**Kick-off: spraying quadcopter for our own contracting fleet**

We spray for growers with our own crews and pay for every repair ourselves. On wet ground and steep plots tractors can't get in, so we need a battery quadcopter that carries crop spray. Our depots and partner contractors will take 5,000 a year.

**Work**
- 30 litres of liquid, 30 kg of payload.
- At least 14 l/min in total. The crew must be able to change droplet size in flight without changing the flow.
- 48 V, to suit our charging trailers. Fully loaded hover: 8.4 kW, for 0.11 h on one charge.
- It must hold its height over the crop, see obstacles ahead and keep to its track within centimetres.

**Size and handling**
- No more than 2.7 m across the turning rotors, in length or width.
- Stowed, it stands on a trailer deck 1.4 m wide and 1.0 m long, made ready by hand without tools.
- No more than 40 kg with its battery and an empty tank, so that two people can lift it.
- Batteries are changed at the field's edge, without tools.

**Conditions**
- Dust, fertiliser, crop chemicals and a daily hose-down, from 0 to 40 °C.
- Crews abort runs with a full tank. It must survive being set down at three times its full weight.

**Repair**
- Most damage will be to whatever sticks out. A blade, a rotor drive or a whole arm must be replaceable on site with hand tools, without scrapping the parts around it.

**Cost**
- Aim for a factory cost of €5,500 without battery and charger. Spares count as much as the first price, so no single knock should cost us a large part.

Processes and suppliers are open.

## Design

## What 70 kg in the air asks for

The limits allow 40 kg empty plus 30 kg of liquid. Each rotor then carries 70 × 9.81 / 4 = 172 N. I design the arms for 290 N per rotor, 1.7 times that, to leave thrust for climbing and correction.

My mass budget is 31.6 kg, or 61.6 kg at take-off and 151 N per rotor. Set down full at 3 g from the 70 kg limit, each of four feet takes 515 N.

## Choices that set the layout

| Choice | Taken | Alternative | Why it loses |
|---|---|---|---|
| Rotor diameter | 1,160 mm | 1,000 mm | Hover power goes with 1/diameter: 8.4 kW becomes 9.7 kW |
| Arm fold | Upright pivot | Level pivot, arm drops | The latch would hold 290 N × 446 mm = 129 N m, or 2.6 kN across 50 mm |
| Arm tubes | Aluminium | Carbon fibre, same sizes | Saves about 0.65 kg per aircraft, but costs more, also as a spare |
| Frame | Beams bolted to corners | One welded ring | One bent corner scraps the ring |
| Spray | Spinning discs | Pressure nozzles | Pressure sets flow and droplet size together |
| Battery | In the middle, from above | 250 mm behind the middle | Moves the empty machine's balance by almost 50 mm |
| Tank | Rotation-moulded | Blow-moulded | Dearer mould for 5,000 a year |

The motors stand at x = ±625 and y = ±612 mm. The tank hangs centrally under the frame, so emptying it barely shifts the balance fore and aft.

## Rotors, and turning against the wind

Ideal hover power per rotor is 151^1.5 / √(2 × 1.2 × 1.057) = 1,165 W. With 70% rotor efficiency and an estimated 1,950 rpm, that is about 8.2 N m. The direct-drive motor gives 8.5 N m steadily and 16 N m at peak; 290 N needs about 15.7 N m.

The rotors' own reaction, about 9 N m each, is little to turn so wide a machine with. Each motor therefore leans 3.3° about its arm, in the direction that adds to its own reaction. At 172 N this gives 172 × sin 3.3° × 0.87 m = 8.6 N m, roughly doubling the yaw control. The lean also carries the hubs to 1,237 mm apart lengthwise, which leaves 77 mm between discs.

Two 6002 bearings carry each rotor. The blades rock together on a cross pin against rubber buffers, and each folds about its own bolt.

## An arm that folds but doesn't work loose

The inner tube is 50 × 2 mm and the outer 45 × 1.5 mm. At peak thrust the outer tube sees 290 N × 350 mm / 2,157 mm³ = 47 MPa at the hinge's mouth. The 25 mm cable hole lies further out, where the moment has halved, so what is left of the section there sees about as much. The hole's edge is a notch that raises this further; its fatigue life is to be worked out before release.

The hinge is a channel that cradles a sleeve on the outer tube. Lift is carried by the channel, not the latch. Rotor reaction and motor lean both push the sleeve into the channel's back. A strap hinged below the sleeve shuts it, its top drawn in by a cam lever and a link set to 1,200 N. That presses the sleeve home with 1,200 × 68 / 37 = 2.2 kN, which 65 mm from the pivot holds 143 N m against opening. The cam stands 12° past centre, and a spring clip holds the lever.

The front arms fold 137° and the rear arms 118°, with the blades laid back.

## Leads through a moving joint

Power, signal and, in the rear arms, the spray hose run inside the tubes. They are coiled in opposite directions on either side of the hinge, between rubber grips. That gives 87 mm of slack where folding takes 77, so no plug is pulled. Ducts beside the battery keep the front leads out of its way.

## Getting 14 l/min onto two discs

Two 8 l/min pumps feed discs under the rear motors. A 60 mm disc at 16,000 rpm and 8 l/min needs 0.133 kg/s × 1,676 rad/s × 0.03² = 0.20 N m; its motor is rated 0.25 N m. The liquid passes under the motor and cools it. Disc speed sets the droplets; the pumps set the flow.

## Standing on stubble

Two bent hoops of 30 × 1.2 mm tube are clamped in slit crossbars under the frame. At 515 N per foot, bending where the hoop leaves the crossbar is 515 × 112 / 752 = 77 MPa, or 97 MPa with the twist. On a slope two feet may take it all: 2 × 97 = 194 MPa, against a yield of 240 MPa.

## Pieces and how they are made

Most arm parts come to 20,000 a year, which pays for dies.

| Pieces | Material | Process and what it asks |
|---|---|---|
| Frame corners, root flanges, hinge and latch, motor bases and bells, yokes, blade clamps | Aluminium A380 | Die-cast with draft; only seats, faces and holes machined |
| Beams, arm tubes | 6061-T6 | Sawn, drilled, anodised |
| Legs | 6061-T6 | Bent soft, then aged |
| Motor brackets, crossbars | 6063-T6 | Extruded; all shape in one section |
| Blades, handles, guards, stalks, nose carrier | PA6-GF30 | Moulded; steel sleeves on the blade bolts and under the nose's M6 bolts |
| Power box | PA6-GF30 V0 | Moulded, board potted in it |
| Tank | HDPE | Rotation-moulded shut, openings cut after |
| Filler necks, tank mounts | HDPE | Moulded, welded on |
| Motor shafts | Stainless 420 | Cold-headed, thread rolled, seat ground |
| Cam seats | Stainless | Sintered |
| Nose cover; discs | PC-ABS; acetal | Moulded |

One hinge sleeve, turned over, serves both hands and saves a die.

Bought complete: the 13-cell, 960 Wh battery, motor kits, pumps, atomizer motors, forward radar with camera, height radar and antennas.

## Assembly and repair

1. Bolt beams and corners together; add power unit, nose, antennas and crossbars.
2. Bolt up the tank with its pumps and filter, then the legs.
3. Fit the arms, each with its controller and motor; plug them in.
4. Fit caps, battery, catches and handles.

An arm comes off with four M5 screws, once the battery is out and its plugs are drawn in the power box; a rear arm's hose is pulled off its flowmeter and out of its clip. At 2 bar that hose needs clamps on its barbs, which aren't in the model yet. A motor is four M5 screws and a plug. A blade is one M6 bolt, but must match its partner's weight within 0.3 g. The battery lifts out after two turn catches.

## Against the brief

- **30 litres, 30 kg:** tank sized for it; to be tested by filling.
- **14 l/min:** pumps rated 16 l/min together; line losses to be tested. Droplet control: to be tested.
- **48 V:** met, 13 cells × 3.7 V = 48 V.
- **8.4 kW for 0.11 h:** missed. It holds at the 61.6 kg budget, using nearly the whole charge. The pieces' weights add up to about 36 kg empty, so hover takes about 9.3 kW and lasts 0.10 h. Hover torque is then about 8.8 N m, above the motor's steady rating until some 2 litres are sprayed. To hold it, 36 − 31.6 = 4.4 kg must come off the empty machine, plus what stronger corners and the filter's skid add. Where is still to be found, as carbon arm tubes would save only 0.65 kg.
- **40 kg:** met as drawn, at about 36 kg; the stronger corners and the skid must stay within the 4 kg left.
- **2.7 m across rotors:** met, 2.4 m each way.
- **1.4 × 1.0 m stowed:** met, about 1.25 × 0.8 m, by hand.
- **Battery change without tools:** met, with two catches turned by hand.
- **Three times full weight:** missed on soft ground, where the sump filter can tear off. Legs at 97 MPa, or 194 MPa on two feet; the whole load path is to be drop-tested.
- **Height, obstacles, track:** sensors fitted; to be tested.
- **Dust, chemicals, hose-down, 0 to 40 °C:** gaskets, potting and sealed plugs; to be tested.
- **Site repair:** met for motor and arm. Missed for a speed controller alone: its supply leads are soldered in and run through the arm, so they need a plug at its case. For a blade it is met only with one of equal weight at hand; otherwise missed, since its partner is changed too. All blades are trimmed dry at their centre of gravity to one weight, within 0.15 g, so any two new ones fit each other. But a 163 g nylon blade gains 0.3 g with every 0.2% of water, so a dry spare still won't fit one that has flown in the wet. How to match them on site is still to be worked out.
- **€5,500:** not costed. All pieces are still to be priced, and so is what one knock can cost, such as the radar in front or an arm tube with its bonded castings. Aluminium tubes, the rotation-moulded tank, the shared sleeve and small bolted spares serve it.

Trade-offs I accept, once the open points in them are settled:
- Four rotors can't lose one, so the motor feeds have no fuses. One failure drops the machine, so the flight controller keeps it inside a plot clear of people; the margin is still to be worked out.
- At 6.2 mm thick, warm blades are estimated to flutter near 2,900 rpm, against 2,700 at peak thrust. A fifth's margin, 1.2 × 2,700 = 3,240 rpm, takes (3,240 / 2,900)² = 1.25 times the stiffness in twist. From 96 mm beyond their bolts the blades are therefore 12% thicker, up to 7 mm, and 1.12³ = 1.4 times as stiff there, for about 15 g each. Even if a quarter of the twist comes from the root, that makes 1 / (0.25 + 0.75 / 1.4) = 1.27 times. Spinning them at 3,240 rpm, warm and soaked, as water softens nylon too, must confirm it.
- The frame corner is estimated at 144 MPa at peak, about the fatigue strength of A380, so peak thrust must stay rare. A crack there drops the machine, so thicker walls must bring it down to 144 / 1.5 = 96 MPa. Which walls, and by how much, is still to be worked out.
- An atomizer motor held at its full 0.25 N m may reach about 157 °C. That is too hot for class F windings, made for 155 °C, so it has class H, made for 180 °C.
- The sump filter clears hard ground by only 35 mm. It needs a skid that lets its bowl come off and also guards the flowmeters, which hang barely higher, as soft ground could tear it off and spill the tank. Screwed to the tank, a skid would pull at the same wall, so it has to hang from the legs, about 410 mm apart there. Its form and strength are still to be worked out.
- Arm tubes are bonded and riveted to their castings, so a bent tube is replaced together with them.

## Grounded until blades and corners hold

The model that follows doesn't yet have the lower weight, the corners' thicker walls, the filter's skid, the spray hoses' clamps or the controllers' supply plugs. They hold up its release, and so do the fatigue life at the cable holes, the matching of spare blades on site, the margin round the plot and the blades' warm spin.

design.py (build123d, millimetres) builds the pieces and their assembly, and ends with product, the parts list, where each made piece names the folder of its shop programs. Its other words: bodies: what moves as one, the first standing still; joins: how the copies of a body hold; joints: a tree, each at 0 in the pose drawn; stops: copies that meet at the end of a range; cables: drawn only; order: each copy with the way it comes from, and how far; show: about six seconds of the product at work; bends: pressed aside as the other moves; carries: the load of its use; yearly: how many are made in a year; spec: the ratings, loads, sizes and flows of such a product; drives: what moves each axis; tools: tool points with their payload; balances: it walks, flies, swims or balances. Part 1 of 5:

FILE: design.py
"""A 30 litre spraying quadcopter with folding arms and blades, and two spinning-disc atomizers."""

import math
from collections import defaultdict, namedtuple
from functools import cache

from build123d import *


# ---------------------------------------------------------------- sizes

DRAFT = 1.0  # mouldings
CAST_DRAFT = 1.5  # die castings
CORE_DRAFT = 2.0
PIN_DRAFT = 0.6  # bores, ribs and seats
SHUT_OFF = 3.5  # edges along which a mould's halves shut on each other
COVE = 1.2  # inside corners of mouldings
GLUE_PLAY, TUBE_PLAY = 0.1, 0.25  # on diameters: machined seats, and drawn tubes
PITCH = {2: 0.4, 3: 0.5, 4: 0.7, 5: 0.8, 6: 1.0, 8: 1.25}
CLEAR = {2: 2.4, 3: 3.4, 4: 4.5, 5: 5.5, 6: 6.6}
PILOT = {2.9: 2.3, 3.5: 2.7}  # for thread-forming screws
INSERT_HOLE = 4  # for heat-set inserts M3
LIMITER_WALL, LIMITER_LIP, LIMITER_HEAD = 1.5, 1.7, 0.8  # steel sleeves, where a bolt of the structure passes through nylon
GASKET_T, GASKET_GAP = 1, 0.7  # self-adhesive closed-cell foam: as cut, and squeezed
X, Y, Z = Vector(1, 0, 0), Vector(0, 1, 0), Vector(0, 0, 1)

# Arms: x runs outward along the tube, from zero under the motor
ARM_Z = 410  # tube axes and middle of the frame, above the floor
MOTOR_X, MOTOR_Y = 625, 612
ARM_ANGLE = 40
MOTOR_LEAN = 3.3  # about the tube, for yaw control
ROOT_X, HINGE_X, CLIP_X, ESC_X = -637, -446, -225, -150
INNER_D, INNER_WALL = 50, 2
OUTER_D, OUTER_WALL, OUTER_END = 45, 1.5, 40
RIVET_D, RIVET_HOLE = 4, 4.1
ARM_CABLE_X, HOSE_EXIT_X, TUBE_HOLE = -184, -93, 25
GRIP_X, GRIP_L, LANE_R = -218, 12, 11.5  # the leads lie on a circle in the tubes
Lane = namedtuple("Lane", "d angle high socket")  # a lead of an arm: its place on that circle, its height in the frame, and its place on the power board
SIGNAL, PLUS, MINUS, SPRAY, HOSE = Lane(4, 90, 19, 26.4), Lane(6, 18, 13.5, 34.3), Lane(6, 162, 7, 45.3), Lane(4, 306, 1, 56.5), Lane(10, 234, 0, 0)

FLANGE_W, FLANGE_T, FLANGE_BOLTS = 62, 7, 24
ROOT_BOLTS = [(y, z) for y in (-FLANGE_BOLTS, FLANGE_BOLTS) for z in (-FLANGE_BOLTS, FLANGE_BOLTS)]
SPIGOT_L, ROOT_PILOT_D, ROOT_BORE, ROOT_RIVET_X = 34, 40, 34, 22

# Hinge: x along the tube from the pivot, y toward the pivot
PIVOT_Y, PIVOT_D = 32, 8
CRADLE_R, CRADLE_BACK, CRADLE_START, CRADLE_END, CRADLE_WALL_X, CRADLE_PLAY = 31, 32.5, -68, 78, -34, 0.3
INNER_END, CRADLE_RIVET_X, CRADLE_BORE = -36, -52, 41
CRADLE_POCKET_X, CRADLE_POCKET_L = (-5, 32.5), 34.5
SLEEVE_R, SLEEVE_START, SLEEVE_END, SLEEVE_RIVET_X = 25.5, 12, 96, 90.5
OUTER_START, SLEEVE_BORE = 18, 39
KNUCKLE_D, KNUCKLE_H = 19, 25
BUSH_D, BUSH_L, BUSH_FLANGE = 10, 10, 1  # plain bush 8 x 10 x 10

# Latch: y and z in its own plane, across the tube; the link and the lever are drawn in that plane tilted
LATCH_X, LATCH_W, LATCH_SLOT, LATCH_PIN_D, LATCH_TILT = 65, 23, 9.8, 5, 24
STRAP_R, STRAP_DROP, STRAP_WALL = 34.5, 4, 4
STRAP_PIN, LINK_PIN, LEVER_PIN = (3, -36.5), (-28, 33), (33, 33)
LUG_R, LINK_LUG_R = 5.5, 6.3
CAM_R, CAM_THROW, CAM_PAST = 7, 1.2, 12  # shut, the cam stands 12 degrees past centre
SEAT_R, SEAT_T, SEAT_W, SEAT_X, SEAT_HALF = 8.5, 2.2, 5.8, 5.4, 3.9  # the cam's hollow steel seats, whose upper horns hook it
SAFETY_Y, SAFETY_W, SAFETY_T, SAFETY_STUD = -18.3, 6, 0.4, 2  # the spring clip that holds the lever down on the link
EYE_D, EYE_T, EYE_BOLT_L, TURNBUCKLE_FLATS, TURNBUCKLE_L = 12, 6, 25, 8, 26  # DIN 444 M5; the link is set to pull 1200 N

# Speed controller: from its middle, on the tube's axis
ESC_L, ESC_W, ESC_FLOOR, ESC_SEAM, ESC_TOP, ESC_FIN_TOP, ESC_WALL = 130, 56, 24, 27, 53, 62, 2.5
ESC_STRAP_X, ESC_STRAP_Y, ESC_STRAP_W = (-56, 34), 28.5, 14
ESC_SCREW_X, ESC_SCREW_Z = (-30, 30), 37
ESC_BOARD, ESC_BOARD_Z = (120, 49), 45
ESC_BOARD_HOLES = [(x, y) for x in (-46, 55) for y in (-20, 20)]
ESC_PAD, ESC_BRIDGE_Y, LEAD_BORE = (64, 16), 6.5, 3.75  # under the MOSFETs, and for the heavy leads
ESC_INLETS = {SIGNAL: (-40.5, 0), PLUS: (-32, -5), MINUS: (-32, 5)}  # these and the next lie on the board, which is face down
ESC_PHASE_X, ESC_PHASE_Y, LAMP_SOCKET, LAMP_LEAD = (-1.5, 20.5, 42.5), 18.5, (-53.6, 20.4), (-61, 11.5)
FIN_PITCH, FIN = (7, 5.8), (4.8, 2.6)
PHASE_D, PHASE_PITCH, PHASE_Z = 5.5, 7.2, 37.2  # the motor's leads
LAMP_L, LAMP_W, LAMP_H, LAMP_Z = 46, 12, 12, 48
BOARD_T = 1.6
CLIP_W, CLIP_SCREW_Z, CLIP_REACH = 15, -33, 69.6  # the reach is the distance between two folded arms

# Arm tip: from the tube's axis under the motor
BRACKET_START, BRACKET_END, BRACKET_HALF, BRACKET_TOP, BRACKET_FLANGE, BRACKET_WALL, BRACKET_SLIT = -42, 44, 28, 50, 4, 2.4, 4
BRACKET_RELIEF = (10.4, 20)  # in each jaw, between the lands that grip the tube
EAR_X, EAR_BOLT, EAR_SCREW = -5, 28, 11
TIP_BOLT_X, EAR_SCREW_X = ([EAR_X - x, EAR_X + x] for x in (EAR_BOLT, EAR_SCREW))
MOTOR_SCREWS = [(x, y) for x in (-20, 20) for y in (-34, 34)]
EAR_T, EAR_RIB, STALK_Y, STALK_Z, TRUNNION_D = 4, 10, 7.7, -72, 12
GUARD_END, GUARD_FOOT, GUARD_TOP = 74, -35, 41

# Motor: heights from the bracket's top
MOTOR_D, MOTOR_H, BELL_RIM, BASE_RIM = 144, 58, 31, 29.5
BASE_FLOOR, BELL_TOP = 2.6, 2.4
BEARING_D, BEARING_BORE, BEARING_W, UPPER_BEARING = 32, 15, 9, 35  # 6002, sealed, with C3 play for its tight seat
HUB_D, HUB_TOP, HUB_BORE = 40, 47, 29
MOTOR_STUDS, STUD_D, STUD_H = [(0, -33.5), (0, 33.5)], 8, 3  # place the motor on its bracket
BALANCE_ANGLES, BALANCE_Z, FACING = (45, 135, 225, 315), 54.6, 0.4
STATOR_D, STATOR_Z, STATOR_H = 126, 33, 18
MAGNET_D, AIR_GAP = 138, 0.5
SHAFT_HEAD_D, SHAFT_HEAD_H, SHAFT_THREAD, SHAFT_END = 24, 3, 12, -9
YOKE_SCREWS = [(x, y) for x in (-20, 20) for y in (-19, 19)]
YOKE_T, YOKE_GAP, YOKE_CHEEK, TEETER_Z, BUFFER_Y = 4, 19.4, 7, 36, 24
BLADE_PIVOT, CLAMP_HALF, CLAMP_GAP, CLAMP_T = 53, 18, 7.5, 5
ROOT_D, ROOT_T, SHIM_D, SHIM_T, BLADE_SLEEVE_D = 36, 11.5, 32, 2, 10  # each shim is squeezed by an eighth
# from the pivot: station, leading edge (y, z), trailing edge (y, z), thickness
BLADE_ROWS = [(20, 15, 0, -15, 0, 6), (34, 19, 1, -22, -3, 6.3), (52, 22, 4, -31, -8, 6.3), (74, 24, 7, -41, -12, 6.7), (96, 25, 9, -46, -13, 7.1), (125, 27, 10, -44, -11, 7.1),
              (165, 29, 11, -39, -8, 7.1), (220, 31, 12, -34, -4, 7.1), (280, 32, 13, -28, -1, 7), (340, 32, 14, -22, 3, 6.5), (400, 31, 16, -16, 7, 5.6), (450, 29, 17, -12, 11, 4.8),
              (490, 25, 18, -9, 14, 3.9), (527, 17, 19, -8, 17, 3)]
BLADE_SHAPE = {0.04: 0.37, 0.15: 0.49, 0.35: 0.47, 0.6: 0.27, 0.82: 0.13}  # half thickness along the chord: the mass lies forward, against flutter

# Atomizer stalk: from its pivot
STALK_LEAN, STALK_HEAD_D, STALK_HALF, STALK_WALL, STALK_CRANK, STALK_END = 3, 46, 18.5, 2.4, 12, -184
STALK_ROWS = [(0, 0, 17.5), (-30, -1, 17.5), (-58, -4, 16), (-84, 0, 16.5), (-110, 9, 18.3), (-135, STALK_CRANK, 19), (-160, STALK_CRANK, 18.5)]  # height, middle, radius
STALK_SCREWS = [(-3, -52), (STALK_CRANK - 1, -119)]
SPINNER_D, SPINNER_L, SPINNER_Z, SPINDLE_D, SPINNER_KEY, SPINNER_FLANGE = 30, 70, -202, 6, (20, 10), (32.4, 3)
HEAD_D, HEAD_FOOT, SPOUT_Z, CHAMBER_D, OUTLET_D = 35.2, -214, -217, 25, 15  # the feed head
DISC_D, DISC_Z = 60, -224
PIPE_D, PIPE_WALL, PIPE_L, PIPE_KNEE, PIPE_BEND, PIPE_LEAN, PIPE_LUGS = 8, 0.8, 115, (-23, -206.5), 12, 8.5, (40, 98)

# Frame: from its middle, at the height of the arms
BEAM_W, BEAM_H, BEAM_WALL = 28, 64, 2
SIDE_X, SIDE_END, CROSS_Y, CROSS_END = 111, 130, 155, 64
SIDE_BOLT_Y, CROSS_BOLT_X, TANK_BOLT_Y = (101, 120), (35, 54), 72
TONGUE_L, TONGUE_PLAY, TONGUE_LEAD, ROOM_HALF, CORNER_DECK, CORNER_KNEE = 34, 0.3, 1, 29.5, 4, -24
# A corner's rooms, from the arm's root face: one inside and two recesses. They leave a truss: a tie between the tongues' roots, and a chord from each root to a side wall
CORNER_ROOM = [(-3.5, -ROOM_HALF), (-3.5, ROOM_HALF), (CORNER_KNEE + 1, ROOM_HALF), (-81.5, 10.5), (-64, -35), (-43, -ROOM_HALF)]
CORNER_RECESSES = [(((-62.5, -38.7), (-42, -33.5)), [(-69.8, -32.5), (-48, -51), (-36.5, -46.5), (-50.5, -27)]),  # the line of its back wall, and its sides
                   (((-87.5, 5.5), (-72, -32)), [(-78, 6), (-95, 6), (-103, -4), (-92, -32), (-62, -32)])]
WINDOW_SPOT, WINDOW_SIZE = (-14, 6), (23, 34)  # the cables' way through a corner, across the arm and up
POST, POST_H, POST_D, POST_TOP_D, POST_WALL, POST_SCREW_Z, ANTENNA_STUD = (108, 178), 122, 35, 29, 2.2, 52, 10
HANDLE_H, HANDLE_W, HANDLE_WALL, HANDLE_FOOT, HANDLE_CAP_D = 102, 32, 3, 4.4, 11
HANDLE_SCREW_X, HANDLE_SCREW_Y = 8, 146
TAB_T = 3  # of the flanges that lie on the cross beams

# Landing gear
LEG_D, LEG_WALL, LEG_BEND, LEG_Z, LEG_START, LEG_KNEE = 30, 1.2, 60, -69, 66, 173
LEG_SPLAY, FOOT_Y, FOOT_D, LEG_ARCH, LEG_RISE = 10, 254, 37, 185, 45
CROSSBAR_END, CROSSBAR_HALF, LEG_BOLT_X, PINCH_Z = 118, 17.5, 101, 21.5
CROSSBAR_WALL, CROSSBAR_LAND, SPACER_SEAT_W = 2.5, 4.5, 12  # each wall's land under the beam, and the flat for the spacers
COLLAR_AT, COLLAR_D, COLLAR_L = (172, 240), 36, 14

# Nose
DECK_Z, DECK_HALF, CARRIER_RIM, CARRIER_WALL = 12, 46, -20, 2.6
RADAR_Y, RADAR_Z, RADAR_D, RADAR_HALF, RADAR_SEAM, RADAR_PAD = -335, -42, 88, 116, -41, 6
RADAR_SCREWS, RADAR_STAY, STAY_PAD = [(-60, -320), (-60, -301)], (38.5, -306.5), -3
CAMERA_X, CAMERA_W, CAMERA_FRONT, LENSES = -75, 58, -400, ((-30, 30), (-66, 26))  # height and diameter of each window
COVER_ROWS = [(-314, 47), (-292, 58), (-258, 73), (-215, 87), (-165, 97), (-100, 102)]  # station, crown
COVER_HALF, COVER_WALL, COVER_FRONT, COVER_BACK, COVER_STEP, COVER_RAKE = 45, 2.2, -306, -106, 41.5, 8
WINDOW_W, WINDOW_H, WINDOW_Z, WINDOW_RIM = 66, 22, 31, (4.5, 2)
COVER_ARCH = [(-270, DECK_Z), (-244, 37)]
COVER_SCREWS, CARRIER_RIB_Y, CARRIER_RIB_GAP = [(-284, 25), (-206, 47)], -272, 7  # station and height on each side
PILOT_Y, PILOT_W, PILOT_L, PILOT_SEAM, PILOT_TOP, PILOT_FIN, PILOT_WALL = -224, 72, 96, 18, 29, 42, 2.4  # flight controller
PILOT_BOARD, PILOT_BOARD_Z, PILOT_SOCKET_Y = (64, 88), 18, 22
WIFI = (-21.6, -21)
PILOT_COAX = [((-22, -7.3), (WIFI[0] + 6, WIFI[1] + 7)), ((14, -7.3), (23, -32.5))]  # sockets of the receivers and the radios
PILOT_SCREWS = [(x, y) for x in (-28, 28) for y in (-40, 40)]
PILOT_PLUGS, PLUG_D, COAX_PLUG_D, CARD_LID_SCREW, CARD_Z = [(x, 35) for x in (-15, 0, 15)], 11, 12, 13, 22.2
BREATHER, BREATHER_HOLE, BREATHER_D, BREATHER_T = (27, 0), 4, 10, 0.3  # in the case's floor: it lets the outside pressure in to the barometer
ALTIMETER_SCREW_X = 15
NOSE_SCREWS, CHEEK_X, CHEEK_T, NOSE_RIB_X = [(-22, -12), (22, -12)], 40, 3, 28  # the carrier's lower screws (x, z), its cheeks and its ribs

# Battery and power board
BATTERY_HALF, BATTERY_DEPTH, BATTERY_FOOT, BATTERY_TOP, GUIDE_T = 86, 62, -94, 95, 4
CATCH_D, CATCH_T, CATCH_REACH, CATCH_SHIM_T, CATCH_SQUEEZE = 20, 4.5, 23, 3, 0.7
DUCT_WALL, GUIDE_DEPTH, FINGER_W, FINGER_DROP = 2.4, 36, 88, 14
BOX_Y, BOX_L, BOX_W, BOX_FLOOR, BOX_WALL = 113, 136, 55, -55, 2.5
NOTCH_HALF, NOTCH_Z = (3.5, 11.8), -7  # the drain, and the leads' way above it
POWER_BOARD, POWER_BOARD_T, POWER_BOARD_Z, BULLET_BORE, POTTING_DEPTH = (124, 46), 2, -48.4, 7.2, 10.4
POWER_SCREWS, POWER_PILOT_DEPTH = [(x, y) for x in (-56.5, 56.5) for y in (-16.5, 16.5)], 8.2
LID_SCREWS, LID_EAR = [(x, y) for x in (-71.5, 71.5) for y in (-19.5, 19.5)], 7.4
SOCKET_ROW, SPRAY_ROW, TRUNK_SOCKET, ARM_SOCKET_X, SOCKET_H, MATED_H = 7.5, 5.7, (14, 4.5), 37.3, 14, 33
CONNECTORS = {"Arm": ((28, 10.6), [(sx * ARM_SOCKET_X, sy * SOCKET_ROW) for sx in (-1, 1) for sy in (-1, 1)]),  # size and places on the power board
              "Spray": ((9, 10.4), [(sx * SPRAY.socket, sy * SPRAY_ROW) for sx in (-1, 1) for sy in (-1, 1)]), "Signal": ((12, 9), [(sx * TRUNK_SOCKET[0], TRUNK_SOCKET[1]) for sx in (-1, 1)])}
SPRAY_BORE, SPRAY_PINS = 1.6, [(-2, 2.2), (-2, -2.2)]
SOCKET, SOCKET_Y, SOCKET_TOP, TAB_PITCH, TAB_SLOT = (44, 18), -10, 46, 22, (15, 3)
POLES, POLE_T, POLE_L = ((-TAB_PITCH / 2, 12), (TAB_PITCH / 2, 16)), 8, 14  # place and width: unequal, so that it fits one way only
SOCKET_FLOAT, SOCKET_JOINT, LEAD_IN, PIN_D, SIGNAL_PINS = 1.5, 26, 1.5, 1.5, [(-1, y) for y in (-4.5, -1.5, 1.5, 4.5)]  # the head floats this far each way

# Tank: facets are (point, outward normal), mirrored in x
TANK_WALL, TANK_BLEND, TANK_TOP, TANK_BELLY, SUMP_Z = 3, 4, -46, -282, -347
TANK_HULLS = [
    (20, [((0, 0, -98), (0, 0, 1)), ((0, 0, TANK_BELLY), (0, 0, -1)), ((178, 0, 0), (1, 0, 0)), ((178, 0, -228), (4, 0, -4)), ((0, -194, -98), (0, -10, -1)),
          ((178, -112, -98), (16, -10, -1)), ((0, 228, -98), (0, 20, -1)), ((178, 112, 0), (11, 5, 0))]),
    (16, [((0, 0, -200), (0, 0, 1)), ((0, 0, -319), (0, 0, -1)), ((134, 0, -272), (4, 0, -1)), ((0, -160, -278), (0, -5, -7)), ((0, -160, 0), (0, -1, 0)), ((0, 98, -262), (0, 8, -1))]),
    (12, [((0, 0, -215), (0, 0, 1)), ((0, 0, -333), (0, 0, -1)), ((102, 0, -280), (5, 0, -2)), ((0, -176, -266), (0, -5, -1)), ((0, -176, 0), (0, -1, 0)), ((0, 72, -312), (0, 5, -1))]),
    (8, [((0, 0, -280), (0, 0, 1)), ((0, 0, SUMP_Z), (0, 0, -1)), ((48, 0, -331), (1, 0, -1)), ((52, 0, 0), (1, 0, 0)), ((0, -161, -326), (0, -10, -1)), ((0, 55, -326), (0, 5, -1))])]
CAP_X, LOBE_R, LOBE_EDGE, SADDLE_HALF, LOBE_UNDERSIDE = 212, 102, 12, 90, ((281, 0, -165), (8, 0, -17))
NECK_D, NECK_H, NECK_WALL, NECK_PITCH, CAP_D, CAP_H, CAP_T = 100, 21.5, 4, 3, 115, 22, 3
LEDGE_W, LEDGE_DROP, STRAINER_LIP, STRAINER_DEPTH, SEAL_T, SEAL_SQUEEZE = 2, 6, 2, 70, 5, 1.4
NUT_HOLE, NUT_HEAD = 9, 1.5  # M6 rivet nuts
MOUNT_W, MOUNT_T, MOUNT_H, MOUNT_HUB, MOUNT_OFFSET, MOUNT_NUT = 36, 3, 11, 17, 8, (10, 14, 1.5)  # welded on the tank; the nut: across flats, flange, its thickness
FILTER_Y, FILTER_LUG, GAUGE_Y, GAUGE_L, STEM_D = 6, 46, 190, 176, 16
GROMMET_HOLE, GROMMET_BORE, GROMMET_LIP = 20, 15, 2  # the stems squeeze their grommets by a fifth
PUMP_X, PUMP_Y, PUMP_DROP, PUMP_SCREW_X, PUMP_FOOT = 58, 168, 26.5, 31, 4


# ---------------------------------------------------------------- sketches and features

CUT, KEEP, ASIDE = Mode.SUBTRACT, Mode.INTERSECT, Mode.PRIVATE
Bore = namedtuple("Bore", "at along d depth kind", defaults=["through"])  # through, blind, ream, tap or tap through


def tan(degrees):
    return math.tan(math.radians(degrees))


def polar(radius, degrees, centre=(0, 0)):
    return centre[0] + radius * math.cos(math.radians(degrees)), centre[1] + radius * math.sin(math.radians(degrees))


def level(z):
    return Plane.XY.offset(z)


def across(x):
    """The plane at x, drawn in (y, z)."""
    return Plane.YZ.offset(x)


def upright(y):
    """The plane at y, drawn in (x, z); it faces -y."""
    return Plane.XZ.offset(-y)


def figure(plane, corners, r=0):
    """A polygon; a corner's third number is its own radius."""
    with BuildSketch(plane) as sketch:
        Polygon(*[c[:2] for c in corners], align=None)
        for c in corners:
            if radius := c[2] if len(c) > 2 else r:
                fillet(sketch.vertices().sort_by_distance((*c[:2], 0))[0], radius)
    return sketch.sketch


def disc(plane, d, *spots, bore=0):
    with BuildSketch(plane) as sketch, Locations(*spots or [(0, 0)]):
        Circle(d / 2)
        if bore:
            Circle(bore / 2, mode=CUT)
    return sketch.sketch


def panel(plane, w, h, r=0, *spots):
    with BuildSketch(plane) as sketch, Locations(*spots or [(0, 0)]):
        RectangleRounded(w, h, r) if r else Rectangle(w, h)
    return sketch.sketch


def both_sides(half):
    """An outline from its right half, which runs upward."""
    return [*half, *[(-c[0], *c[1:]) for c in reversed(half) if c[0]]]


def turned(corners, axis=Axis.Z, mode=Mode.ADD, r=0):
    """A body of revolution about Z or X, from corners (radius, station)."""
    plane = Plane.XZ if axis == Axis.Z else Plane(origin=(0, 0, 0), x_dir=Y, z_dir=-Z)
    return revolve(figure(plane, corners, r), axis, mode=mode)


def trimmed(profile, plan, height, draft, mode=Mode.ADD):
    """A side profile whose flanks are those of a drafted plan."""
    shape = extrude(profile, 300, both=True, mode=ASIDE) & extrude(plan, height, taper=draft, mode=ASIDE)
    return shape if mode == ASIDE else add(shape, mode=mode)


def rim(part, axis, at):
    """The edges that lie in the plane square to axis at that station."""
    return [e for e in part.edges() if all(abs(e.position_at(t).dot(axis.direction) - at) < 0.01 for t in (0, 0.4, 1))]


def creases(solid):
    """The edges at which two faces meet at an angle."""
    normals = defaultdict(list)
    for face in solid.faces():
        for edge in face.edges():
            normals[edge].append(face.normal_at(edge @ 0.5))
    return [edge for edge, n in normals.items() if n[0].get_angle(n[-1]) > 3]


def coved(room, axis, mouth, radius=COVE):
    """The cells of a room in a moulding, rounded everywhere but at their mouth, which lies square to axis."""
    return [cell.fillet(radius, [e for e in creases(cell) if e not in rim(cell, axis, mouth)]) for cell in room.solids()]


def inside_corners(solid, x=(-900, 900), y=(-900, 900), z=(-900, 900), longer=0):
    """The hollow creases whose middles lie within those bounds."""
    def hollow(edge):
        one, other = [face.normal_at(edge @ 0.5) for face in solid.faces() if edge in face.edges()]
        return solid.is_inside(edge @ 0.5 + (one - other).normalized() * 0.05)

    return [e for e in creases(solid) if e.length > longer and all(low < v < high for v, (low, high) in zip(e.center(CenterOf.MASS), (x, y, z))) and hollow(e)]


def drill(bores):
    """Cuts drilled holes; a tapped one is drawn at its major diameter, with the tap drill's run-out below it."""
    tools = []
    for at, along, d, depth, kind in bores:
        steps = [(0, -0.5), (d / 2, -0.5), (d / 2, depth)]
        if kind == "tap":
            d, depth = d - PITCH[d], depth + 2 * PITCH[d]
            steps += [(d / 2, steps[-1][1]), (d / 2, depth)]
        steps.append((0, depth + 0.3 * d * (kind in ("tap", "blind"))))
        tools.append(turned(steps, mode=ASIDE).moved(Plane(origin=at, z_dir=along).location))
    add(tools, mode=CUT)


def mirrored(shape, plane=Plane.XZ):
    with BuildPart() as part:
        add(shape)
        mirror(about=plane, mode=Mode.REPLACE)
    return part.part


def limiter_sizes(d):
    """Barrel and head of the compression limiter for that bolt."""
    return CLEAR[d] + 2 * LIMITER_WALL, CLEAR[d] + 2 * (LIMITER_WALL + LIMITER_LIP)


def limiter_seats(plane, d, length, *spots):
    """Stepped holes, into which the limiters are pressed flush with the plane."""
    barrel, head = limiter_sizes(d)
    extrude(disc(plane.offset(-length), barrel - 0.1, *spots), length, taper=-PIN_DRAFT, mode=CUT)
    extrude(disc(plane.offset(-LIMITER_HEAD), head + 0.2, *spots), LIMITER_HEAD, taper=-CORE_DRAFT, mode=CUT)


def frame_gasket(length, width, wall, r):
    with BuildPart() as part:
        extrude(panel(level(0), length, width, r), GASKET_T)
        extrude(panel(level(0), length - 2 * wall, width - 2 * wall, r - wall), GASKET_T, mode=CUT)
    return part.part


# ---------------------------------------------------------------- frame

FRAME_TOP = BEAM_H / 2
TONGUE_W, TONGUE_HALF = BEAM_W - 2 * (BEAM_WALL + TONGUE_PLAY), FRAME_TOP - BEAM_WALL - TONGUE_PLAY
ROOM_H = TONGUE_HALF + FRAME_TOP - CORNER_DECK
ROOT_CENTRE = polar(ROOT_X, ARM_ANGLE, (MOTOR_X, MOTOR_Y))
FROM_FRAME = (Pos(*ROOT_CENTRE) * Rot(0, 0, ARM_ANGLE)).inverse()  # the rear right corner is built from its arm's root face
TONGUE_BOLTS = {5: [(SIDE_X, y) for y in SIDE_BOLT_Y], 6: [(x, CROSS_Y) for x in CROSS_BOLT_X]}
HANDLE_SCREWS = [(SIDE_X + x, HANDLE_SCREW_Y) for x in (-HANDLE_SCREW_X, HANDLE_SCREW_X)]
CORNER_BORES = [*[Bore((0, y, z), -X, 5, 11, "tap through") for y, z in ROOT_BOLTS],
                *[Bore((FROM_FRAME * Pos(x, y, FRAME_TOP)).position, -Z, 4, 11, "tap") for x, y in HANDLE_SCREWS]]


def in_frame(z):
    return Plane(FROM_FRAME * Pos(0, 0, z))


def corner_plan(inset, face):
    """The corner's outline in the frame's x and y; face: where its root face lies."""
    half, beam = FRAME_TOP + 0.5 - inset, BEAM_W / 2 - inset
    outer, inner = (polar(side * half, ARM_ANGLE + 90, polar(face, ARM_ANGLE, ROOT_CENTRE)) for side in (-1, 1))
    back = lambda point, x: (x, point[1] + (x - point[0]) * tan(ARM_ANGLE))
    knee = polar(CORNER_KNEE - face, ARM_ANGLE, inner)
    return figure(in_frame(-TONGUE_HALF), [outer, inner, (*knee, 20), (CROSS_END + inset, CROSS_Y + beam - 3, 2), (CROSS_END + inset, CROSS_Y - beam - 0.3 * inset, 2),
                                           (SIDE_X - beam - 0.3 * inset, SIDE_END + inset, 2), (SIDE_X + beam, SIDE_END + inset, 2), (*back(outer, SIDE_X + beam), 4)])


def tongue_plans():
    """What goes into the beams: a web, with a boss and a cross rib at each bolt."""
    plane, length, middle = in_frame(-TONGUE_HALF), TONGUE_L + 2, TONGUE_L / 2 - 1
    return [panel(plane, 5.4, length, 1.5, (SIDE_X, SIDE_END - middle)), panel(plane, length, 5.4, 1.5, (CROSS_END - middle, CROSS_Y)),
            panel(plane, TONGUE_W, 4.4, 1.5, *TONGUE_BOLTS[5]), panel(plane, 4.4, TONGUE_W, 1.5, *TONGUE_BOLTS[6]), *[disc(plane, d + 7, *spots) for d, spots in TONGUE_BOLTS.items()]]


def corner_recess(wall, sides):
    start, end = (Vector(*spot, -TONGUE_HALF) for spot in wall)
    back = Plane(origin=start, z_dir=(end - start).normalized().cross(Z) - Z * tan(PIN_DRAFT))
    room = extrude(figure(level(-TONGUE_HALF), sides), ROOM_H, taper=SHUT_OFF, mode=ASIDE)
    return coved(room.split(back), Axis.Z, -TONGUE_HALF)[0]


def corner_rooms():
    return [extrude(figure(level(-TONGUE_HALF), CORNER_ROOM, 1.5), ROOM_H, taper=PIN_DRAFT, mode=ASIDE), *[corner_recess(*recess) for recess in CORNER_RECESSES]]


def tongue_lead_ins(side):
    """What is taken off the tongues' tips, above (+1) or below (-1)."""
    wedge = [(-3, side * (TONGUE_HALF - 2 * TONGUE_LEAD)), (3, side * (TONGUE_HALF + 0.01)), (-3, side * FRAME_TOP)]
    tips = (Pos(SIDE_X, SIDE_END - TONGUE_L) * Rot(0, 0, 90), Pos(CROSS_END - TONGUE_L, CROSS_Y))
    return [extrude(figure(Plane(FROM_FRAME * tip * Rot(90, 0, 0)), wedge), 8, both=True, mode=ASIDE) for tip in tips]


def corner_window():
    """The way of the cables into the frame; the wall below it stays whole, since it ties the tongues together."""
    return extrude(panel(across(-62), *WINDOW_SIZE, 7, WINDOW_SPOT), -50, taper=-DRAFT, mode=ASIDE)


@cache
def corner_casting():
    height = FRAME_TOP + TONGUE_HALF
    with BuildPart() as part:
        extrude(corner_plan(0, 3), height, taper=DRAFT)
        split(bisect_by=Plane.YZ, keep=Keep.BOTTOM)
        fillet(rim(part, Axis.Z, FRAME_TOP), 1.5)
        for plan in tongue_plans():
            extrude(plan, 2 * TONGUE_HALF, taper=PIN_DRAFT)
        add([*tongue_lead_ins(1), *tongue_lead_ins(-1)], mode=CUT)
        with BuildPart(mode=CUT):
            add(corner_rooms())
            extrude(panel(level(-TONGUE_HALF), 10, 14, 2, (-3, -26), (-3, 26)), height, taper=-DRAFT, mode=CUT)
            extrude(disc(in_frame(FRAME_TOP - 9), 8.5, *HANDLE_SCREWS), 9, taper=-CORE_DRAFT, mode=CUT)
        for d, spots in TONGUE_BOLTS.items():
            extrude(disc(in_frame(TONGUE_HALF), CLEAR[d], *spots), -2 * TONGUE_HALF, taper=-PIN_DRAFT, mode=CUT)
        extrude(disc(in_frame(FRAME_TOP), ANTENNA_STUD + 0.4, POST), -5, taper=-CORE_DRAFT, mode=CUT)
        extrude(disc(across(0), ROOT_PILOT_D + 0.1), -11, taper=CORE_DRAFT, mode=CUT)
        add(corner_window(), mode=CUT)
    return part.part


@cache
def make_corner_cw():
    """Joins a side beam, a cross beam and an arm."""
    with BuildPart() as part:
        add(corner_casting())
        drill(CORNER_BORES)
    return part.part


def make_corner_ccw():
    return mirrored(make_corner_cw())


TANK_SPACER = (11, 2.2, FRAME_TOP - BEAM_WALL - TANK_TOP - MOUNT_H)  # diameter, wall, length: it goes through the beam's lower wall and bears on the upper one
SIDE_BORES = [*[Bore((s * x, 0, FRAME_TOP), -Z, d, BEAM_H + 1) for s in (-1, 1) for x, d in (*[(y, CLEAR[5]) for y in SIDE_BOLT_Y], (TANK_BOLT_Y, CLEAR[6]))],
              *[Bore((s * TANK_BOLT_Y, 0, -FRAME_TOP), Z, TANK_SPACER[0] + 0.5, BEAM_WALL + 1) for s in (-1, 1)], Bore((0, 0, FRAME_TOP), -Z, NUT_HOLE, BEAM_WALL + 1)]
CROSS_BORES = [*[Bore((s * x, 0, FRAME_TOP), -Z, CLEAR[6], BEAM_H + 1) for s in (-1, 1) for x in CROSS_BOLT_X],
               *[Bore((x, s * BEAM_W / 2, z), -s * Y, d, BEAM_WALL + 1) for x, z in NOSE_SCREWS for s, d in ((-1, CLEAR[4]), (1, 8.5))]]  # the nose's screws go in through the larger holes


def beam(half, bores):
    with BuildPart() as part:
        extrude(panel(across(0), BEAM_W, BEAM_H, BEAM_WALL), half, both=True)
        extrude(panel(across(0), BEAM_W - 2 * BEAM_WALL, BEAM_H - 2 * BEAM_WALL), half, both=True, mode=CUT)
        drill(bores)
    return part.part


def make_side_beam():
    return beam(SIDE_END, SIDE_BORES)


def make_cross_beam():
    return beam(CROSS_END, CROSS_BORES)


def handle_body(inset):
    """The handle's outside, filled down to the frame, or the same smaller by inset."""
    foot, top, half = 138 - inset, HANDLE_H - inset, HANDLE_W / 2 - inset
    with BuildPart(mode=ASIDE) as part:
        extrude(figure(across(0), [(-foot, 0), (foot, 0), (foot - 2, top, 20 - inset), (-58 + 0.45 * inset, top, 34 - inset), (0.6 - foot, 17 - 0.4 * inset, 16 - inset)]), half, both=True)
        extrude(figure(upright(0), both_sides([(half, 0), (half - 3.2, 110)])), 150, both=True, mode=KEEP)
        fillet([e for e in part.edges() if e.center().Z > 1 and abs(e.center().X) > 5], 8.5 - inset)
    return part.part


def handle_arch():
    arch = figure(across(0), [(-103.5, -1), (107.5, -1), (107.5 - 77 * tan(SHUT_OFF), 76, 14), (-44, 76, 20), (-102.5, 12, 8)])
    return trimmed(arch, panel(level(-1), 60, 300), HANDLE_H, SHUT_OFF, ASIDE)


def handle_cells():
    """The rooms between the ribs; the arch takes away the three thin ones below the grip."""
    inside = handle_body(HANDLE_WALL)
    with BuildPart(mode=ASIDE) as room:
        add(inside)
        extrude(panel(level(0), 40, 2.6, 0, (0, 108.8)), HANDLE_H, taper=-PIN_DRAFT, mode=CUT)
        extrude(panel(level(0), 40, 0.4, 0, (0, -42), (0, 5), (0, 52)), HANDLE_H, taper=-PIN_DRAFT, mode=CUT)
    return coved(room.part, Axis.Z, 0)


def make_handle():
    """A ribbed channel, open below."""
    outside, cells, knuckle = handle_body(0), handle_cells(), handle_body(-1)
    with BuildPart() as part:
        add(knuckle)
        split(bisect_by=Plane(origin=(0, 82, 0), z_dir=(0, 1, -tan(CAST_DRAFT))))
        add(outside)
        slope = outside.faces().filter_by(GeomType.PLANE).sort_by(Axis((0, 0, 0), Z - Y))[-1]
        extrude(disc(Plane(slope), HANDLE_CAP_D), 0.6, taper=50)
        extrude(panel(level(0), 30, 22, 5, (0, -HANDLE_SCREW_Y + 2), (0, HANDLE_SCREW_Y - 2)), HANDLE_FOOT, taper=CORE_DRAFT)
        gusset = [(HANDLE_SCREW_Y + 4, 0), (HANDLE_SCREW_Y + 4, HANDLE_FOOT), (HANDLE_SCREW_Y - 12, 13), (HANDLE_SCREW_Y - 17, 13), (HANDLE_SCREW_Y - 17, 0)]  # beside each screw
        for s in (-1, 1):
            trimmed(figure(across(0), [(s * y, z) for y, z in gusset][::s]), panel(level(0), 2.4, 320, 0, (-13.2, 0), (0, 0), (13.2, 0)), 13, DRAFT)
        add(cells, mode=CUT)
        add(handle_arch(), mode=CUT)
        extrude(disc(level(HANDLE_FOOT), CLEAR[4], *[(x, y) for x in (-HANDLE_SCREW_X, HANDLE_SCREW_X) for y in (-HANDLE_SCREW_Y, HANDLE_SCREW_Y)]), -HANDLE_FOOT, taper=-DRAFT, mode=CUT)
    return part.part


def post_radius(z, inset=0):
    return (POST_D + (POST_TOP_D - POST_D) * z / POST_H) / 2 - inset


POST_BORES = [Bore((0, -post_radius(POST_SCREW_Z), POST_SCREW_Z), Y, CLEAR[3], 4)]


@cache
def radome_moulding():
    with BuildPart() as part:
        turned([(post_radius(0, POST_WALL), 0), (20.5, 0), (20.4, 3, 1), (post_radius(3), 3.5, 1.5), (post_radius(POST_H), POST_H, 4), (0, POST_H), (0, POST_H - POST_WALL),
                (post_radius(POST_H, POST_WALL), POST_H - POST_WALL, 2)])
    return part.part


def make_radome():
    with BuildPart() as part:
        add(radome_moulding())
        drill(POST_BORES)
    return part.part


# ---------------------------------------------------------------- landing gear

CROSSBAR_TOP, CROSSBAR_BORE_R = -FRAME_TOP - LEG_Z, LEG_D / 2 + 0.1
CROSSBAR_SPACER = (*TANK_SPACER[:2], CROSSBAR_TOP + CROSSBAR_BORE_R)  # diameter, wall, length: it stands on the bore's floor and bears on the beam
CROSSBAR_BORES = [bore for s in (-1, 1) for bore in (
    Bore((s * CROSS_BOLT_X[1], 0, -CROSSBAR_HALF), Z, CLEAR[6], CROSSBAR_WALL + 1), Bore((s * CROSS_BOLT_X[1], 0, CROSSBAR_HALF), -Z, CROSSBAR_SPACER[0] + 0.5, 5),
    Bore((s * LEG_BOLT_X, -CROSSBAR_HALF, 0), Y, CLEAR[5], 2 * CROSSBAR_HALF + 1), Bore((s * LEG_BOLT_X, -BEAM_W / 2, PINCH_Z), Y, CLEAR[5], BEAM_W + 1))]


def crossbar_section():
    half, wall, top = CROSSBAR_HALF, BEAM_W / 2, CROSSBAR_TOP
    land, inside = wall - CROSSBAR_LAND, wall - CROSSBAR_WALL
    with BuildSketch(across(0)) as sketch:
        add(figure(Plane.XY, both_sides([(7.5, -half), (half, -7.5), (half, 7.5), (wall, 12), (wall, top, 0.5), (land, top, 0.5), (land, top - 2.5, 1), (inside, top - 6), (inside, 14.5, 1), (6, half)]), 2))
        Circle(CROSSBAR_BORE_R, mode=CUT)
        RectangleRounded(SPACER_SEAT_W, CROSSBAR_BORE_R, 0.4, align=(Align.CENTER, Align.MAX), mode=CUT)
        with Locations((0, half)):
            Rectangle(7, 10, mode=CUT)
    return sketch.sketch


def make_crossbar():
    """A slit profile under each cross beam, which clamps the legs' ends."""
    with BuildPart() as part:
        extrude(crossbar_section(), CROSSBAR_END, both=True)
        drill(CROSSBAR_BORES)
    return part.part


def make_crossbar_spacer():
    """Takes the bolt's pull through the crossbar's empty bore."""
    d, wall, length = CROSSBAR_SPACER
    return ring(d, d - 2 * wall, length)


LEG_DOWN = Vector(math.sin(math.radians(LEG_SPLAY)), 0, -math.cos(math.radians(LEG_SPLAY)))
FOOT_DROP = (ARM_Z + LEG_Z - FOOT_D / 2) / -LEG_DOWN.Z - LEG_BEND  # to the centres of the feet's bends
FOOT_REACH = math.hypot(FOOT_Y - CROSS_Y, FOOT_DROP)
LEG_RAKE = math.degrees(math.atan2(FOOT_Y - CROSS_Y, FOOT_DROP) + math.asin(LEG_BEND / FOOT_REACH))
FOOT_ANGLE = 90 + LEG_RAKE + LEG_RISE
LEG_CORNER = Vector(LEG_KNEE, -CROSS_Y, LEG_Z)
LEG_WAY = LEG_DOWN * math.cos(math.radians(LEG_RAKE)) - Y * math.sin(math.radians(LEG_RAKE))
LEG_OUT = Vector(-LEG_DOWN.Z, 0, LEG_DOWN.X)
LEG_TOWARD = (LEG_WAY - X * LEG_WAY.X).normalized()
COLLARS = [Plane(origin=(at.X, s * at.Y, at.Z), x_dir=LEG_OUT, z_dir=(LEG_WAY.X, s * LEG_WAY.Y, LEG_WAY.Z)) for at in (LEG_CORNER + LEG_WAY * t for t in COLLAR_AT) for s in (1, -1)]
LEG_BORES = [*[Bore((LEG_BOLT_X, y - LEG_D / 2, LEG_Z), Y, CLEAR[5], LEG_D + 1) for y in (-CROSS_Y, CROSS_Y)],
             *[Bore(collar.origin + LEG_OUT * LEG_D / 2, -LEG_OUT, RIVET_HOLE, LEG_D + 1) for collar in COLLARS]]


def leg_bends():
    """The hoop as the bender makes it: (feed, turn, bend) three times over, and back again."""
    knee = X.get_angle(LEG_WAY)
    knee_cut, rise_cut = LEG_BEND * tan(knee / 2), LEG_BEND * tan(LEG_RISE / 2)
    exit_y, exit_drop = polar(LEG_BEND, 90 - LEG_RISE, (-FOOT_Y, FOOT_DROP))
    climb = (exit_drop - LEG_ARCH) / math.sin(math.radians(LEG_RISE))
    inward, forward = LEG_WAY * LEG_WAY.X - X, Y - LEG_WAY * LEG_WAY.Y
    twist = math.degrees(math.atan2(inward.cross(forward).dot(LEG_WAY), inward.dot(forward)))
    stub, shin = LEG_KNEE - LEG_START - knee_cut, math.sqrt(FOOT_REACH ** 2 - LEG_BEND ** 2) - knee_cut
    arch = -2 * (exit_y + climb * math.cos(math.radians(LEG_RISE)) + rise_cut)
    return [(stub, 0, knee), (shin, twist, FOOT_ANGLE), (climb - rise_cut, 180, LEG_RISE), (arch, 0, LEG_RISE), (climb - rise_cut, 180, FOOT_ANGLE), (shin, -twist, knee), (stub, 0, 0)]


def make_leg():
    at, heading, toward = Vector(LEG_START, -CROSS_Y, LEG_Z), X, LEG_TOWARD
    with BuildPart() as part:
        for feed, turn, bend in leg_bends():
            extrude(disc(Plane(origin=at, z_dir=heading), LEG_D, bore=LEG_D - 2 * LEG_WALL), feed)
            at, toward = at + heading * feed, toward.rotate(Axis((0, 0, 0), heading), turn)
            if bend:
                axis = Axis(at + toward * LEG_BEND, heading.cross(toward))
                revolve(disc(Plane(origin=at, z_dir=heading), LEG_D, bore=LEG_D - 2 * LEG_WALL), axis, bend)
                heading, toward = (v.rotate(Axis((0, 0, 0), axis.direction), bend) for v in (heading, toward))
                at = axis.position - toward * LEG_BEND
        drill(LEG_BORES)
    return part.part


def make_leg_collar():
    """Half of a ring that keeps a lashing from sliding along the leg."""
    with BuildPart() as part:
        trimmed(disc(level(0), COLLAR_D), panel(across(0), 2 * COLLAR_D, COLLAR_L), COLLAR_D, CORE_DRAFT)
        extrude(disc(level(0), LEG_D), COLLAR_L, both=True, mode=CUT)
        extrude(disc(across(0), RIVET_HOLE), COLLAR_D, mode=CUT)
    return part.part

# ---------------------------------------------------------------- arm tubes and hinge

SPIGOT_D = INNER_D - 2 * INNER_WALL - TUBE_PLAY
FLANGE_BORES = [Bore((ROOT_RIVET_X, 0, -SPIGOT_D / 2), Z, RIVET_HOLE, 7)]


@cache
def root_flange_casting():
    with BuildPart() as part:
        extrude(panel(across(0), FLANGE_W, FLANGE_W, 7), FLANGE_T, taper=CORE_DRAFT)
        extrude(disc(across(FLANGE_T), SPIGOT_D + 2.4), SPIGOT_L, taper=CAST_DRAFT)
        extrude(disc(across(0), ROOT_PILOT_D - 0.2), -2.5, taper=CORE_DRAFT)
        turned([(0, -2.5), (ROOT_BORE / 2, -2.5), (ROOT_BORE / 2 + 0.3, 2), (18.6, 8), (19.8, FLANGE_T + SPIGOT_L), (0, FLANGE_T + SPIGOT_L)], Axis.X, CUT)
        extrude(disc(across(0), CLEAR[5], *ROOT_BOLTS), FLANGE_T, taper=-CORE_DRAFT, mode=CUT)
    return part.part


def make_root_flange():
    """Bonded and riveted into the inner tube, and bolted to the frame's corner."""
    end = FLANGE_T + SPIGOT_L
    with BuildPart() as part:
        add(root_flange_casting())
        turned([(SPIGOT_D / 2, FLANGE_T), (INNER_D / 2, FLANGE_T), (INNER_D / 2, end), (SPIGOT_D / 2 - 0.8, end), (SPIGOT_D / 2, end - 0.8)], Axis.X, CUT)
        drill(FLANGE_BORES)
    return part.part


INNER_L = HINGE_X + INNER_END - ROOT_X - FLANGE_T
INNER_BORES = [Bore((x, 0, -INNER_D / 2), Z, RIVET_HOLE, 4) for x in (ROOT_RIVET_X - FLANGE_T, INNER_L + CRADLE_RIVET_X - INNER_END)]


def make_inner_tube():
    with BuildPart() as part:
        extrude(disc(across(0), INNER_D, bore=INNER_D - 2 * INNER_WALL), INNER_L)
        drill(INNER_BORES)
    return part.part


def outer_bores(hand):
    """hand: +1 has the pivot on +y, and leans its motor to -y."""
    bolt = Vector(0, *polar(1, hand * MOTOR_LEAN))
    return [Bore((HINGE_X + SLEEVE_RIVET_X, hand * OUTER_D / 2, 0), -hand * Y, RIVET_HOLE, 4),
            Bore((ARM_CABLE_X, 0, OUTER_D / 2), -Z, TUBE_HOLE, 8), Bore((HOSE_EXIT_X, 0, -OUTER_D / 2), Z, TUBE_HOLE, 8),
            *[Bore(X * x - bolt * OUTER_D / 2, bolt, CLEAR[5], OUTER_D + 1) for x in TIP_BOLT_X]]


def outer_tube(hand):
    with BuildPart() as part:
        extrude(disc(across(OUTER_END), OUTER_D, bore=OUTER_D - 2 * OUTER_WALL), HINGE_X + OUTER_START - OUTER_END)
        drill(outer_bores(hand))
    return part.part


def make_outer_tube_ccw():
    return outer_tube(1)


def make_outer_tube_cw():
    return outer_tube(-1)


ROOT_GRIP_X, ROOT_GRIP_D, CABLE_GRIP_D = 8, 38.6, OUTER_D - 2 * OUTER_WALL + 0.8


def grip(d):
    """A rubber bung, slit by knife to each hole. One at each end of an arm's slack holds the leads, so that folding pulls on no plug or solder."""
    with BuildPart() as part:
        extrude(disc(across(0), d), GRIP_L, taper=DRAFT)
        for lane in (SIGNAL, PLUS, MINUS, SPRAY, HOSE):
            extrude(disc(across(0), lane.d - 0.4, polar(LANE_R, lane.angle)), GRIP_L, taper=-PIN_DRAFT, mode=CUT)
    return part.part


def make_root_grip():
    return grip(ROOT_GRIP_D)


def make_cable_grip():
    return grip(CABLE_GRIP_D)


def tilted(y, z):
    """From the link's plane to the latch's."""
    return polar(z, 90 + LATCH_TILT, polar(y, LATCH_TILT))


LUG_T, LUG_EDGE, LINK_FLOOR = (LATCH_W - LATCH_SLOT) / 2, tilted(*LINK_PIN)[0] - LINK_LUG_R - 0.5, LINK_PIN[1] - LATCH_SLOT / 2
LUG_X = [LATCH_X + s * (LATCH_SLOT + LUG_T) / 2 for s in (-1, 1)]
CRADLE_BORES = [Bore((0, PIVOT_Y, CRADLE_R), -Z, PIVOT_D, 2 * CRADLE_R + 1, "ream"), Bore((CRADLE_RIVET_X, 0, -28.5), Z, RIVET_HOLE, 6),
                *[Bore((LATCH_X + LATCH_W / 2, *pin), -X, LATCH_PIN_D, LATCH_W + 1) for pin in (STRAP_PIN, tilted(*LINK_PIN))]]


def cradle_pockets():
    """Core the back wall out; the sleeve bears on the rib between them, and on the band under the latch."""
    section = figure(across(0), [(0, -25.4), (0, 25.4), (-14.6, 25, 5), (-25.6, 14.4, 8), (-29, 6.5, 10), (-29, -6.5, 10), (-25.6, -14.4, 8), (-14.6, -25, 5)])
    plan = panel(upright(0), CRADLE_POCKET_L, 2 * CRADLE_R, 0, *[(x, 0) for x in CRADLE_POCKET_X])
    return coved(trimmed(section, plan, CRADLE_BACK, CORE_DRAFT, ASIDE), Axis.Y, 0)


@cache
def cradle_channel():
    """The room in which the sleeve lies, open toward the pivot's side."""
    r, y, pockets = SLEEVE_R + CRADLE_PLAY, CRADLE_PLAY, cradle_pockets()
    with BuildPart() as part:
        with BuildSketch(across(CRADLE_WALL_X)):
            with BuildLine():
                ThreePointArc((y, r), (y - r, 0), (y, -r))
                Polyline((y, -r), (80, -r - 80 * tan(0.8)), (80, r + 80 * tan(0.8)), (y, r))
            make_face()
        extrude(amount=150)
        split(bisect_by=Plane(origin=(CRADLE_WALL_X + 6, 0, 0), z_dir=(1, tan(CAST_DRAFT), 0)))
        add(pockets)
    return part.part

@cache
def cradle_casting():
    r, wall = CRADLE_R, CRADLE_WALL_X
    plan = [(wall, -CRADLE_BACK, 3), (CRADLE_END, -CRADLE_BACK, 2), (CRADLE_END, 0, 1), (52, 0, 6), (8, 44, 12), (-14, 44, 12), (wall, 22, 3)]
    channel = cradle_channel()
    with BuildPart() as part:
        extrude(figure(level(0), plan), r, both=True, taper=CAST_DRAFT)
        extrude(figure(across(0), [(-r - 3, 4), (-28.5, 16.5), (-12, r + 2), (-r - 3, r + 2)]), 100, both=True, mode=CUT)
        extrude(figure(upright(0), [(wall - 1, 26), (wall + 9, r + 1), (wall - 1, r + 1)]), 60, both=True, mode=CUT)
        for rib in ([(-20, -8), (-17, -9.5), (-5, 22), (-8, 23)], [(27, -9.5), (30, -7.5), (9, 24), (6, 22)]):
            extrude(figure(level(r), rib), 1.5, taper=10)
        split(bisect_by=Plane.XY)
        mirror(about=Plane.XY)
        turned([(0, CRADLE_START), (27.6, CRADLE_START), (28.5, CRADLE_START + 2), (28.5, wall + 1), (23, wall + 5), (0, wall + 5)], Axis.X)
        extrude(panel(Plane(Rot(LATCH_TILT, 0, 0) * Pos(LATCH_X, 0, LINK_FLOOR)), LATCH_SLOT, 70), 10, taper=-CAST_DRAFT, mode=CUT)
        (ly, lz), (sy, sz) = tilted(*LINK_PIN), STRAP_PIN
        top = lz + LINK_LUG_R
        for x in LUG_X:
            lug = figure(across(x), [(-20, 0), (LUG_EDGE, 0), (ly - LINK_LUG_R, lz), (ly, lz), (ly, top), (-19, top - 0.5)]) + disc(across(x), 2 * LINK_LUG_R, (ly, lz))
            trimmed(lug, panel(level(0), LUG_T + 0.9, 100, 0, (x, 0)), 30, DRAFT)
            trimmed(figure(across(x), [(-20, 0), (LUG_EDGE, 0), (-28, -16), (-20, -16)]), panel(level(0), LUG_T + 0.9, 100, 0, (x, 0)), -30, DRAFT)
            trimmed(figure(across(x), [(-22, -20), (sy + LUG_R + 0.6, -20), (sy + LUG_R, sz - LUG_R, 5), (sy - LUG_R - 2, sz - LUG_R, 5)]), panel(level(-14), LUG_T + 0.9, 80, 0, (x, 0)), -30, DRAFT)
        add(channel, mode=CUT)
        extrude(disc(across(CRADLE_START), INNER_D + 2), 2.5, taper=30, mode=CUT)  # leads the tube in
        extrude(disc(across(CRADLE_START), INNER_D - 0.6), INNER_END - CRADLE_START - 0.4, taper=CAST_DRAFT, mode=CUT)
        extrude(disc(across(INNER_END - 1), CRADLE_BORE + 0.8), 11, taper=CORE_DRAFT, mode=CUT)
    return part.part


@cache
def make_cradle_ccw():
    """The hinge's fixed half."""
    with BuildPart() as part:
        add(cradle_casting())
        extrude(disc(across(INNER_END), INNER_D + TUBE_PLAY), CRADLE_START - INNER_END, mode=CUT)
        drill(CRADLE_BORES)
    return part.part


def make_cradle_cw():
    return mirrored(make_cradle_ccw())


SLEEVE_COLLAR_R = 27.4
SLEEVE_BORES = [Bore((0, PIVOT_Y, KNUCKLE_H), -Z, BUSH_D, 2 * KNUCKLE_H + 1, "ream"), Bore((SLEEVE_RIVET_X, SLEEVE_COLLAR_R, 0), -Y, RIVET_HOLE, 8)]


def sleeve_way():
    return extrude(disc(across(OUTER_START + 1), SLEEVE_BORE + 0.6), -8, taper=CORE_DRAFT, mode=ASIDE)


@cache
def sleeve_casting():
    with BuildPart() as part:
        turned([(0, SLEEVE_START), (SLEEVE_BORE / 2 - 1, SLEEVE_START), (SLEEVE_R - 1.2, SLEEVE_START + 1.2), (SLEEVE_R, SLEEVE_START + 2.6), (SLEEVE_R, CRADLE_END + 1), (30.5, CRADLE_END + 2.5, 0.8), (30.5, 83.5, 0.8),
                (SLEEVE_COLLAR_R, 85), (SLEEVE_COLLAR_R, SLEEVE_END - 1.5), (SLEEVE_COLLAR_R - 1.5, SLEEVE_END), (0, SLEEVE_END)], Axis.X)
        extrude(disc(level(0), KNUCKLE_D, (0, PIVOT_Y)), KNUCKLE_H, both=True, taper=CAST_DRAFT)
        extrude(panel(upright(PIVOT_Y + KNUCKLE_D / 2), 7, 5.6), 2)  # pad for the gate
        extrude(figure(level(0), [(2, 30), (15, 22.5), (42, 18), (44, 24.5), (17, 29.5), (4, 36.5)]), 21, both=True, taper=CAST_DRAFT)
        extrude(disc(level(KNUCKLE_H), BUSH_D - 0.8, (0, PIVOT_Y)), -KNUCKLE_H, taper=CORE_DRAFT, mode=CUT)
        extrude(disc(level(-KNUCKLE_H), BUSH_D - 0.8, (0, PIVOT_Y)), KNUCKLE_H, taper=CORE_DRAFT, mode=CUT)
        extrude(disc(across(SLEEVE_END), OUTER_D - 0.5), OUTER_START - SLEEVE_END + 0.4, taper=DRAFT, mode=CUT)
        extrude(disc(across(SLEEVE_END), OUTER_D + 2), -2.5, taper=30, mode=CUT)  # leads the tube in
        add(sleeve_way(), mode=CUT)
    return part.part


def make_sleeve():
    """The hinge's moving half; turned over, it serves the other hand."""
    with BuildPart() as part:
        add(sleeve_casting())
        extrude(disc(across(OUTER_START), OUTER_D + TUBE_PLAY), SLEEVE_END - OUTER_START, mode=CUT)
        drill(SLEEVE_BORES)
    return part.part


PIVOT_HEAD, PIVOT_PLAY, END_PLAY = (13, 3), 0.04, 0.2
PIVOT_L = 2 * CRADLE_R + END_PLAY


def pin_bores(length):
    return [Bore((0, 0, -length), Z, 5, 12, "tap")]


def sleeve_pin(length):
    """A sleeve-nut pin; its screw comes tight on the pin's end, and leaves the fork unpinched."""
    r, (head_d, head_h) = (PIVOT_D - PIVOT_PLAY) / 2, PIVOT_HEAD
    with BuildPart() as part:
        turned([(0, -length), (r - 0.4, -length), (r, 0.4 - length), (r, 0), (head_d / 2, 0), (head_d / 2, head_h - 1), (head_d / 2 - 1, head_h), (0, head_h)])
        extrude(figure(level(head_h), [polar(4 / math.sqrt(3), 60 * k) for k in range(6)]), -2.5, mode=CUT)
        drill(pin_bores(length))
    return part.part


def make_pivot():
    return sleeve_pin(PIVOT_L)


CAM_CENTRE = polar(CAM_THROW, 180 + CAM_PAST, LEVER_PIN)
CAM_FACE = CAM_CENTRE[0] - CAM_R
LUG_FACE, LUG_FOOT = CAM_FACE - SEAT_T, 27.5
STRAP_BORES = [Bore((LATCH_SLOT / 2, *STRAP_PIN), -X, LATCH_PIN_D + 0.1, LATCH_SLOT + 1)]


STRAP_TONGUE = LATCH_SLOT - 0.8


def strap_reliefs():
    """Room for the cradle's lugs."""
    half, end = STRAP_TONGUE / 2, STRAP_PIN[0] + 8
    return [extrude(figure(level(-15), [(s * (half - 0.05), 0), (s * 14, 0), (s * 14, end), (s * (half + 0.25), end)]), -30, mode=ASIDE) for s in (-1, 1)]


def strap_pocket():
    """Cores the strap from within, between its two flanges."""
    py, r = STRAP_PIN[0], STRAP_R - STRAP_WALL
    bend = disc(across(0), 2 * r, (py, -STRAP_DROP)) & figure(across(0), [(0, -31.1), (40, -29), (40, -STRAP_DROP), (0, -STRAP_DROP)])
    corner = figure(across(0), [(0, -STRAP_DROP), (py + r, -STRAP_DROP), (py + r - 2.2, 25.5, 5), (0, 27.5)])
    return trimmed(bend + corner, panel(upright(0), LATCH_W - 2 * STRAP_WALL, 80), -40, CORE_DRAFT, ASIDE)
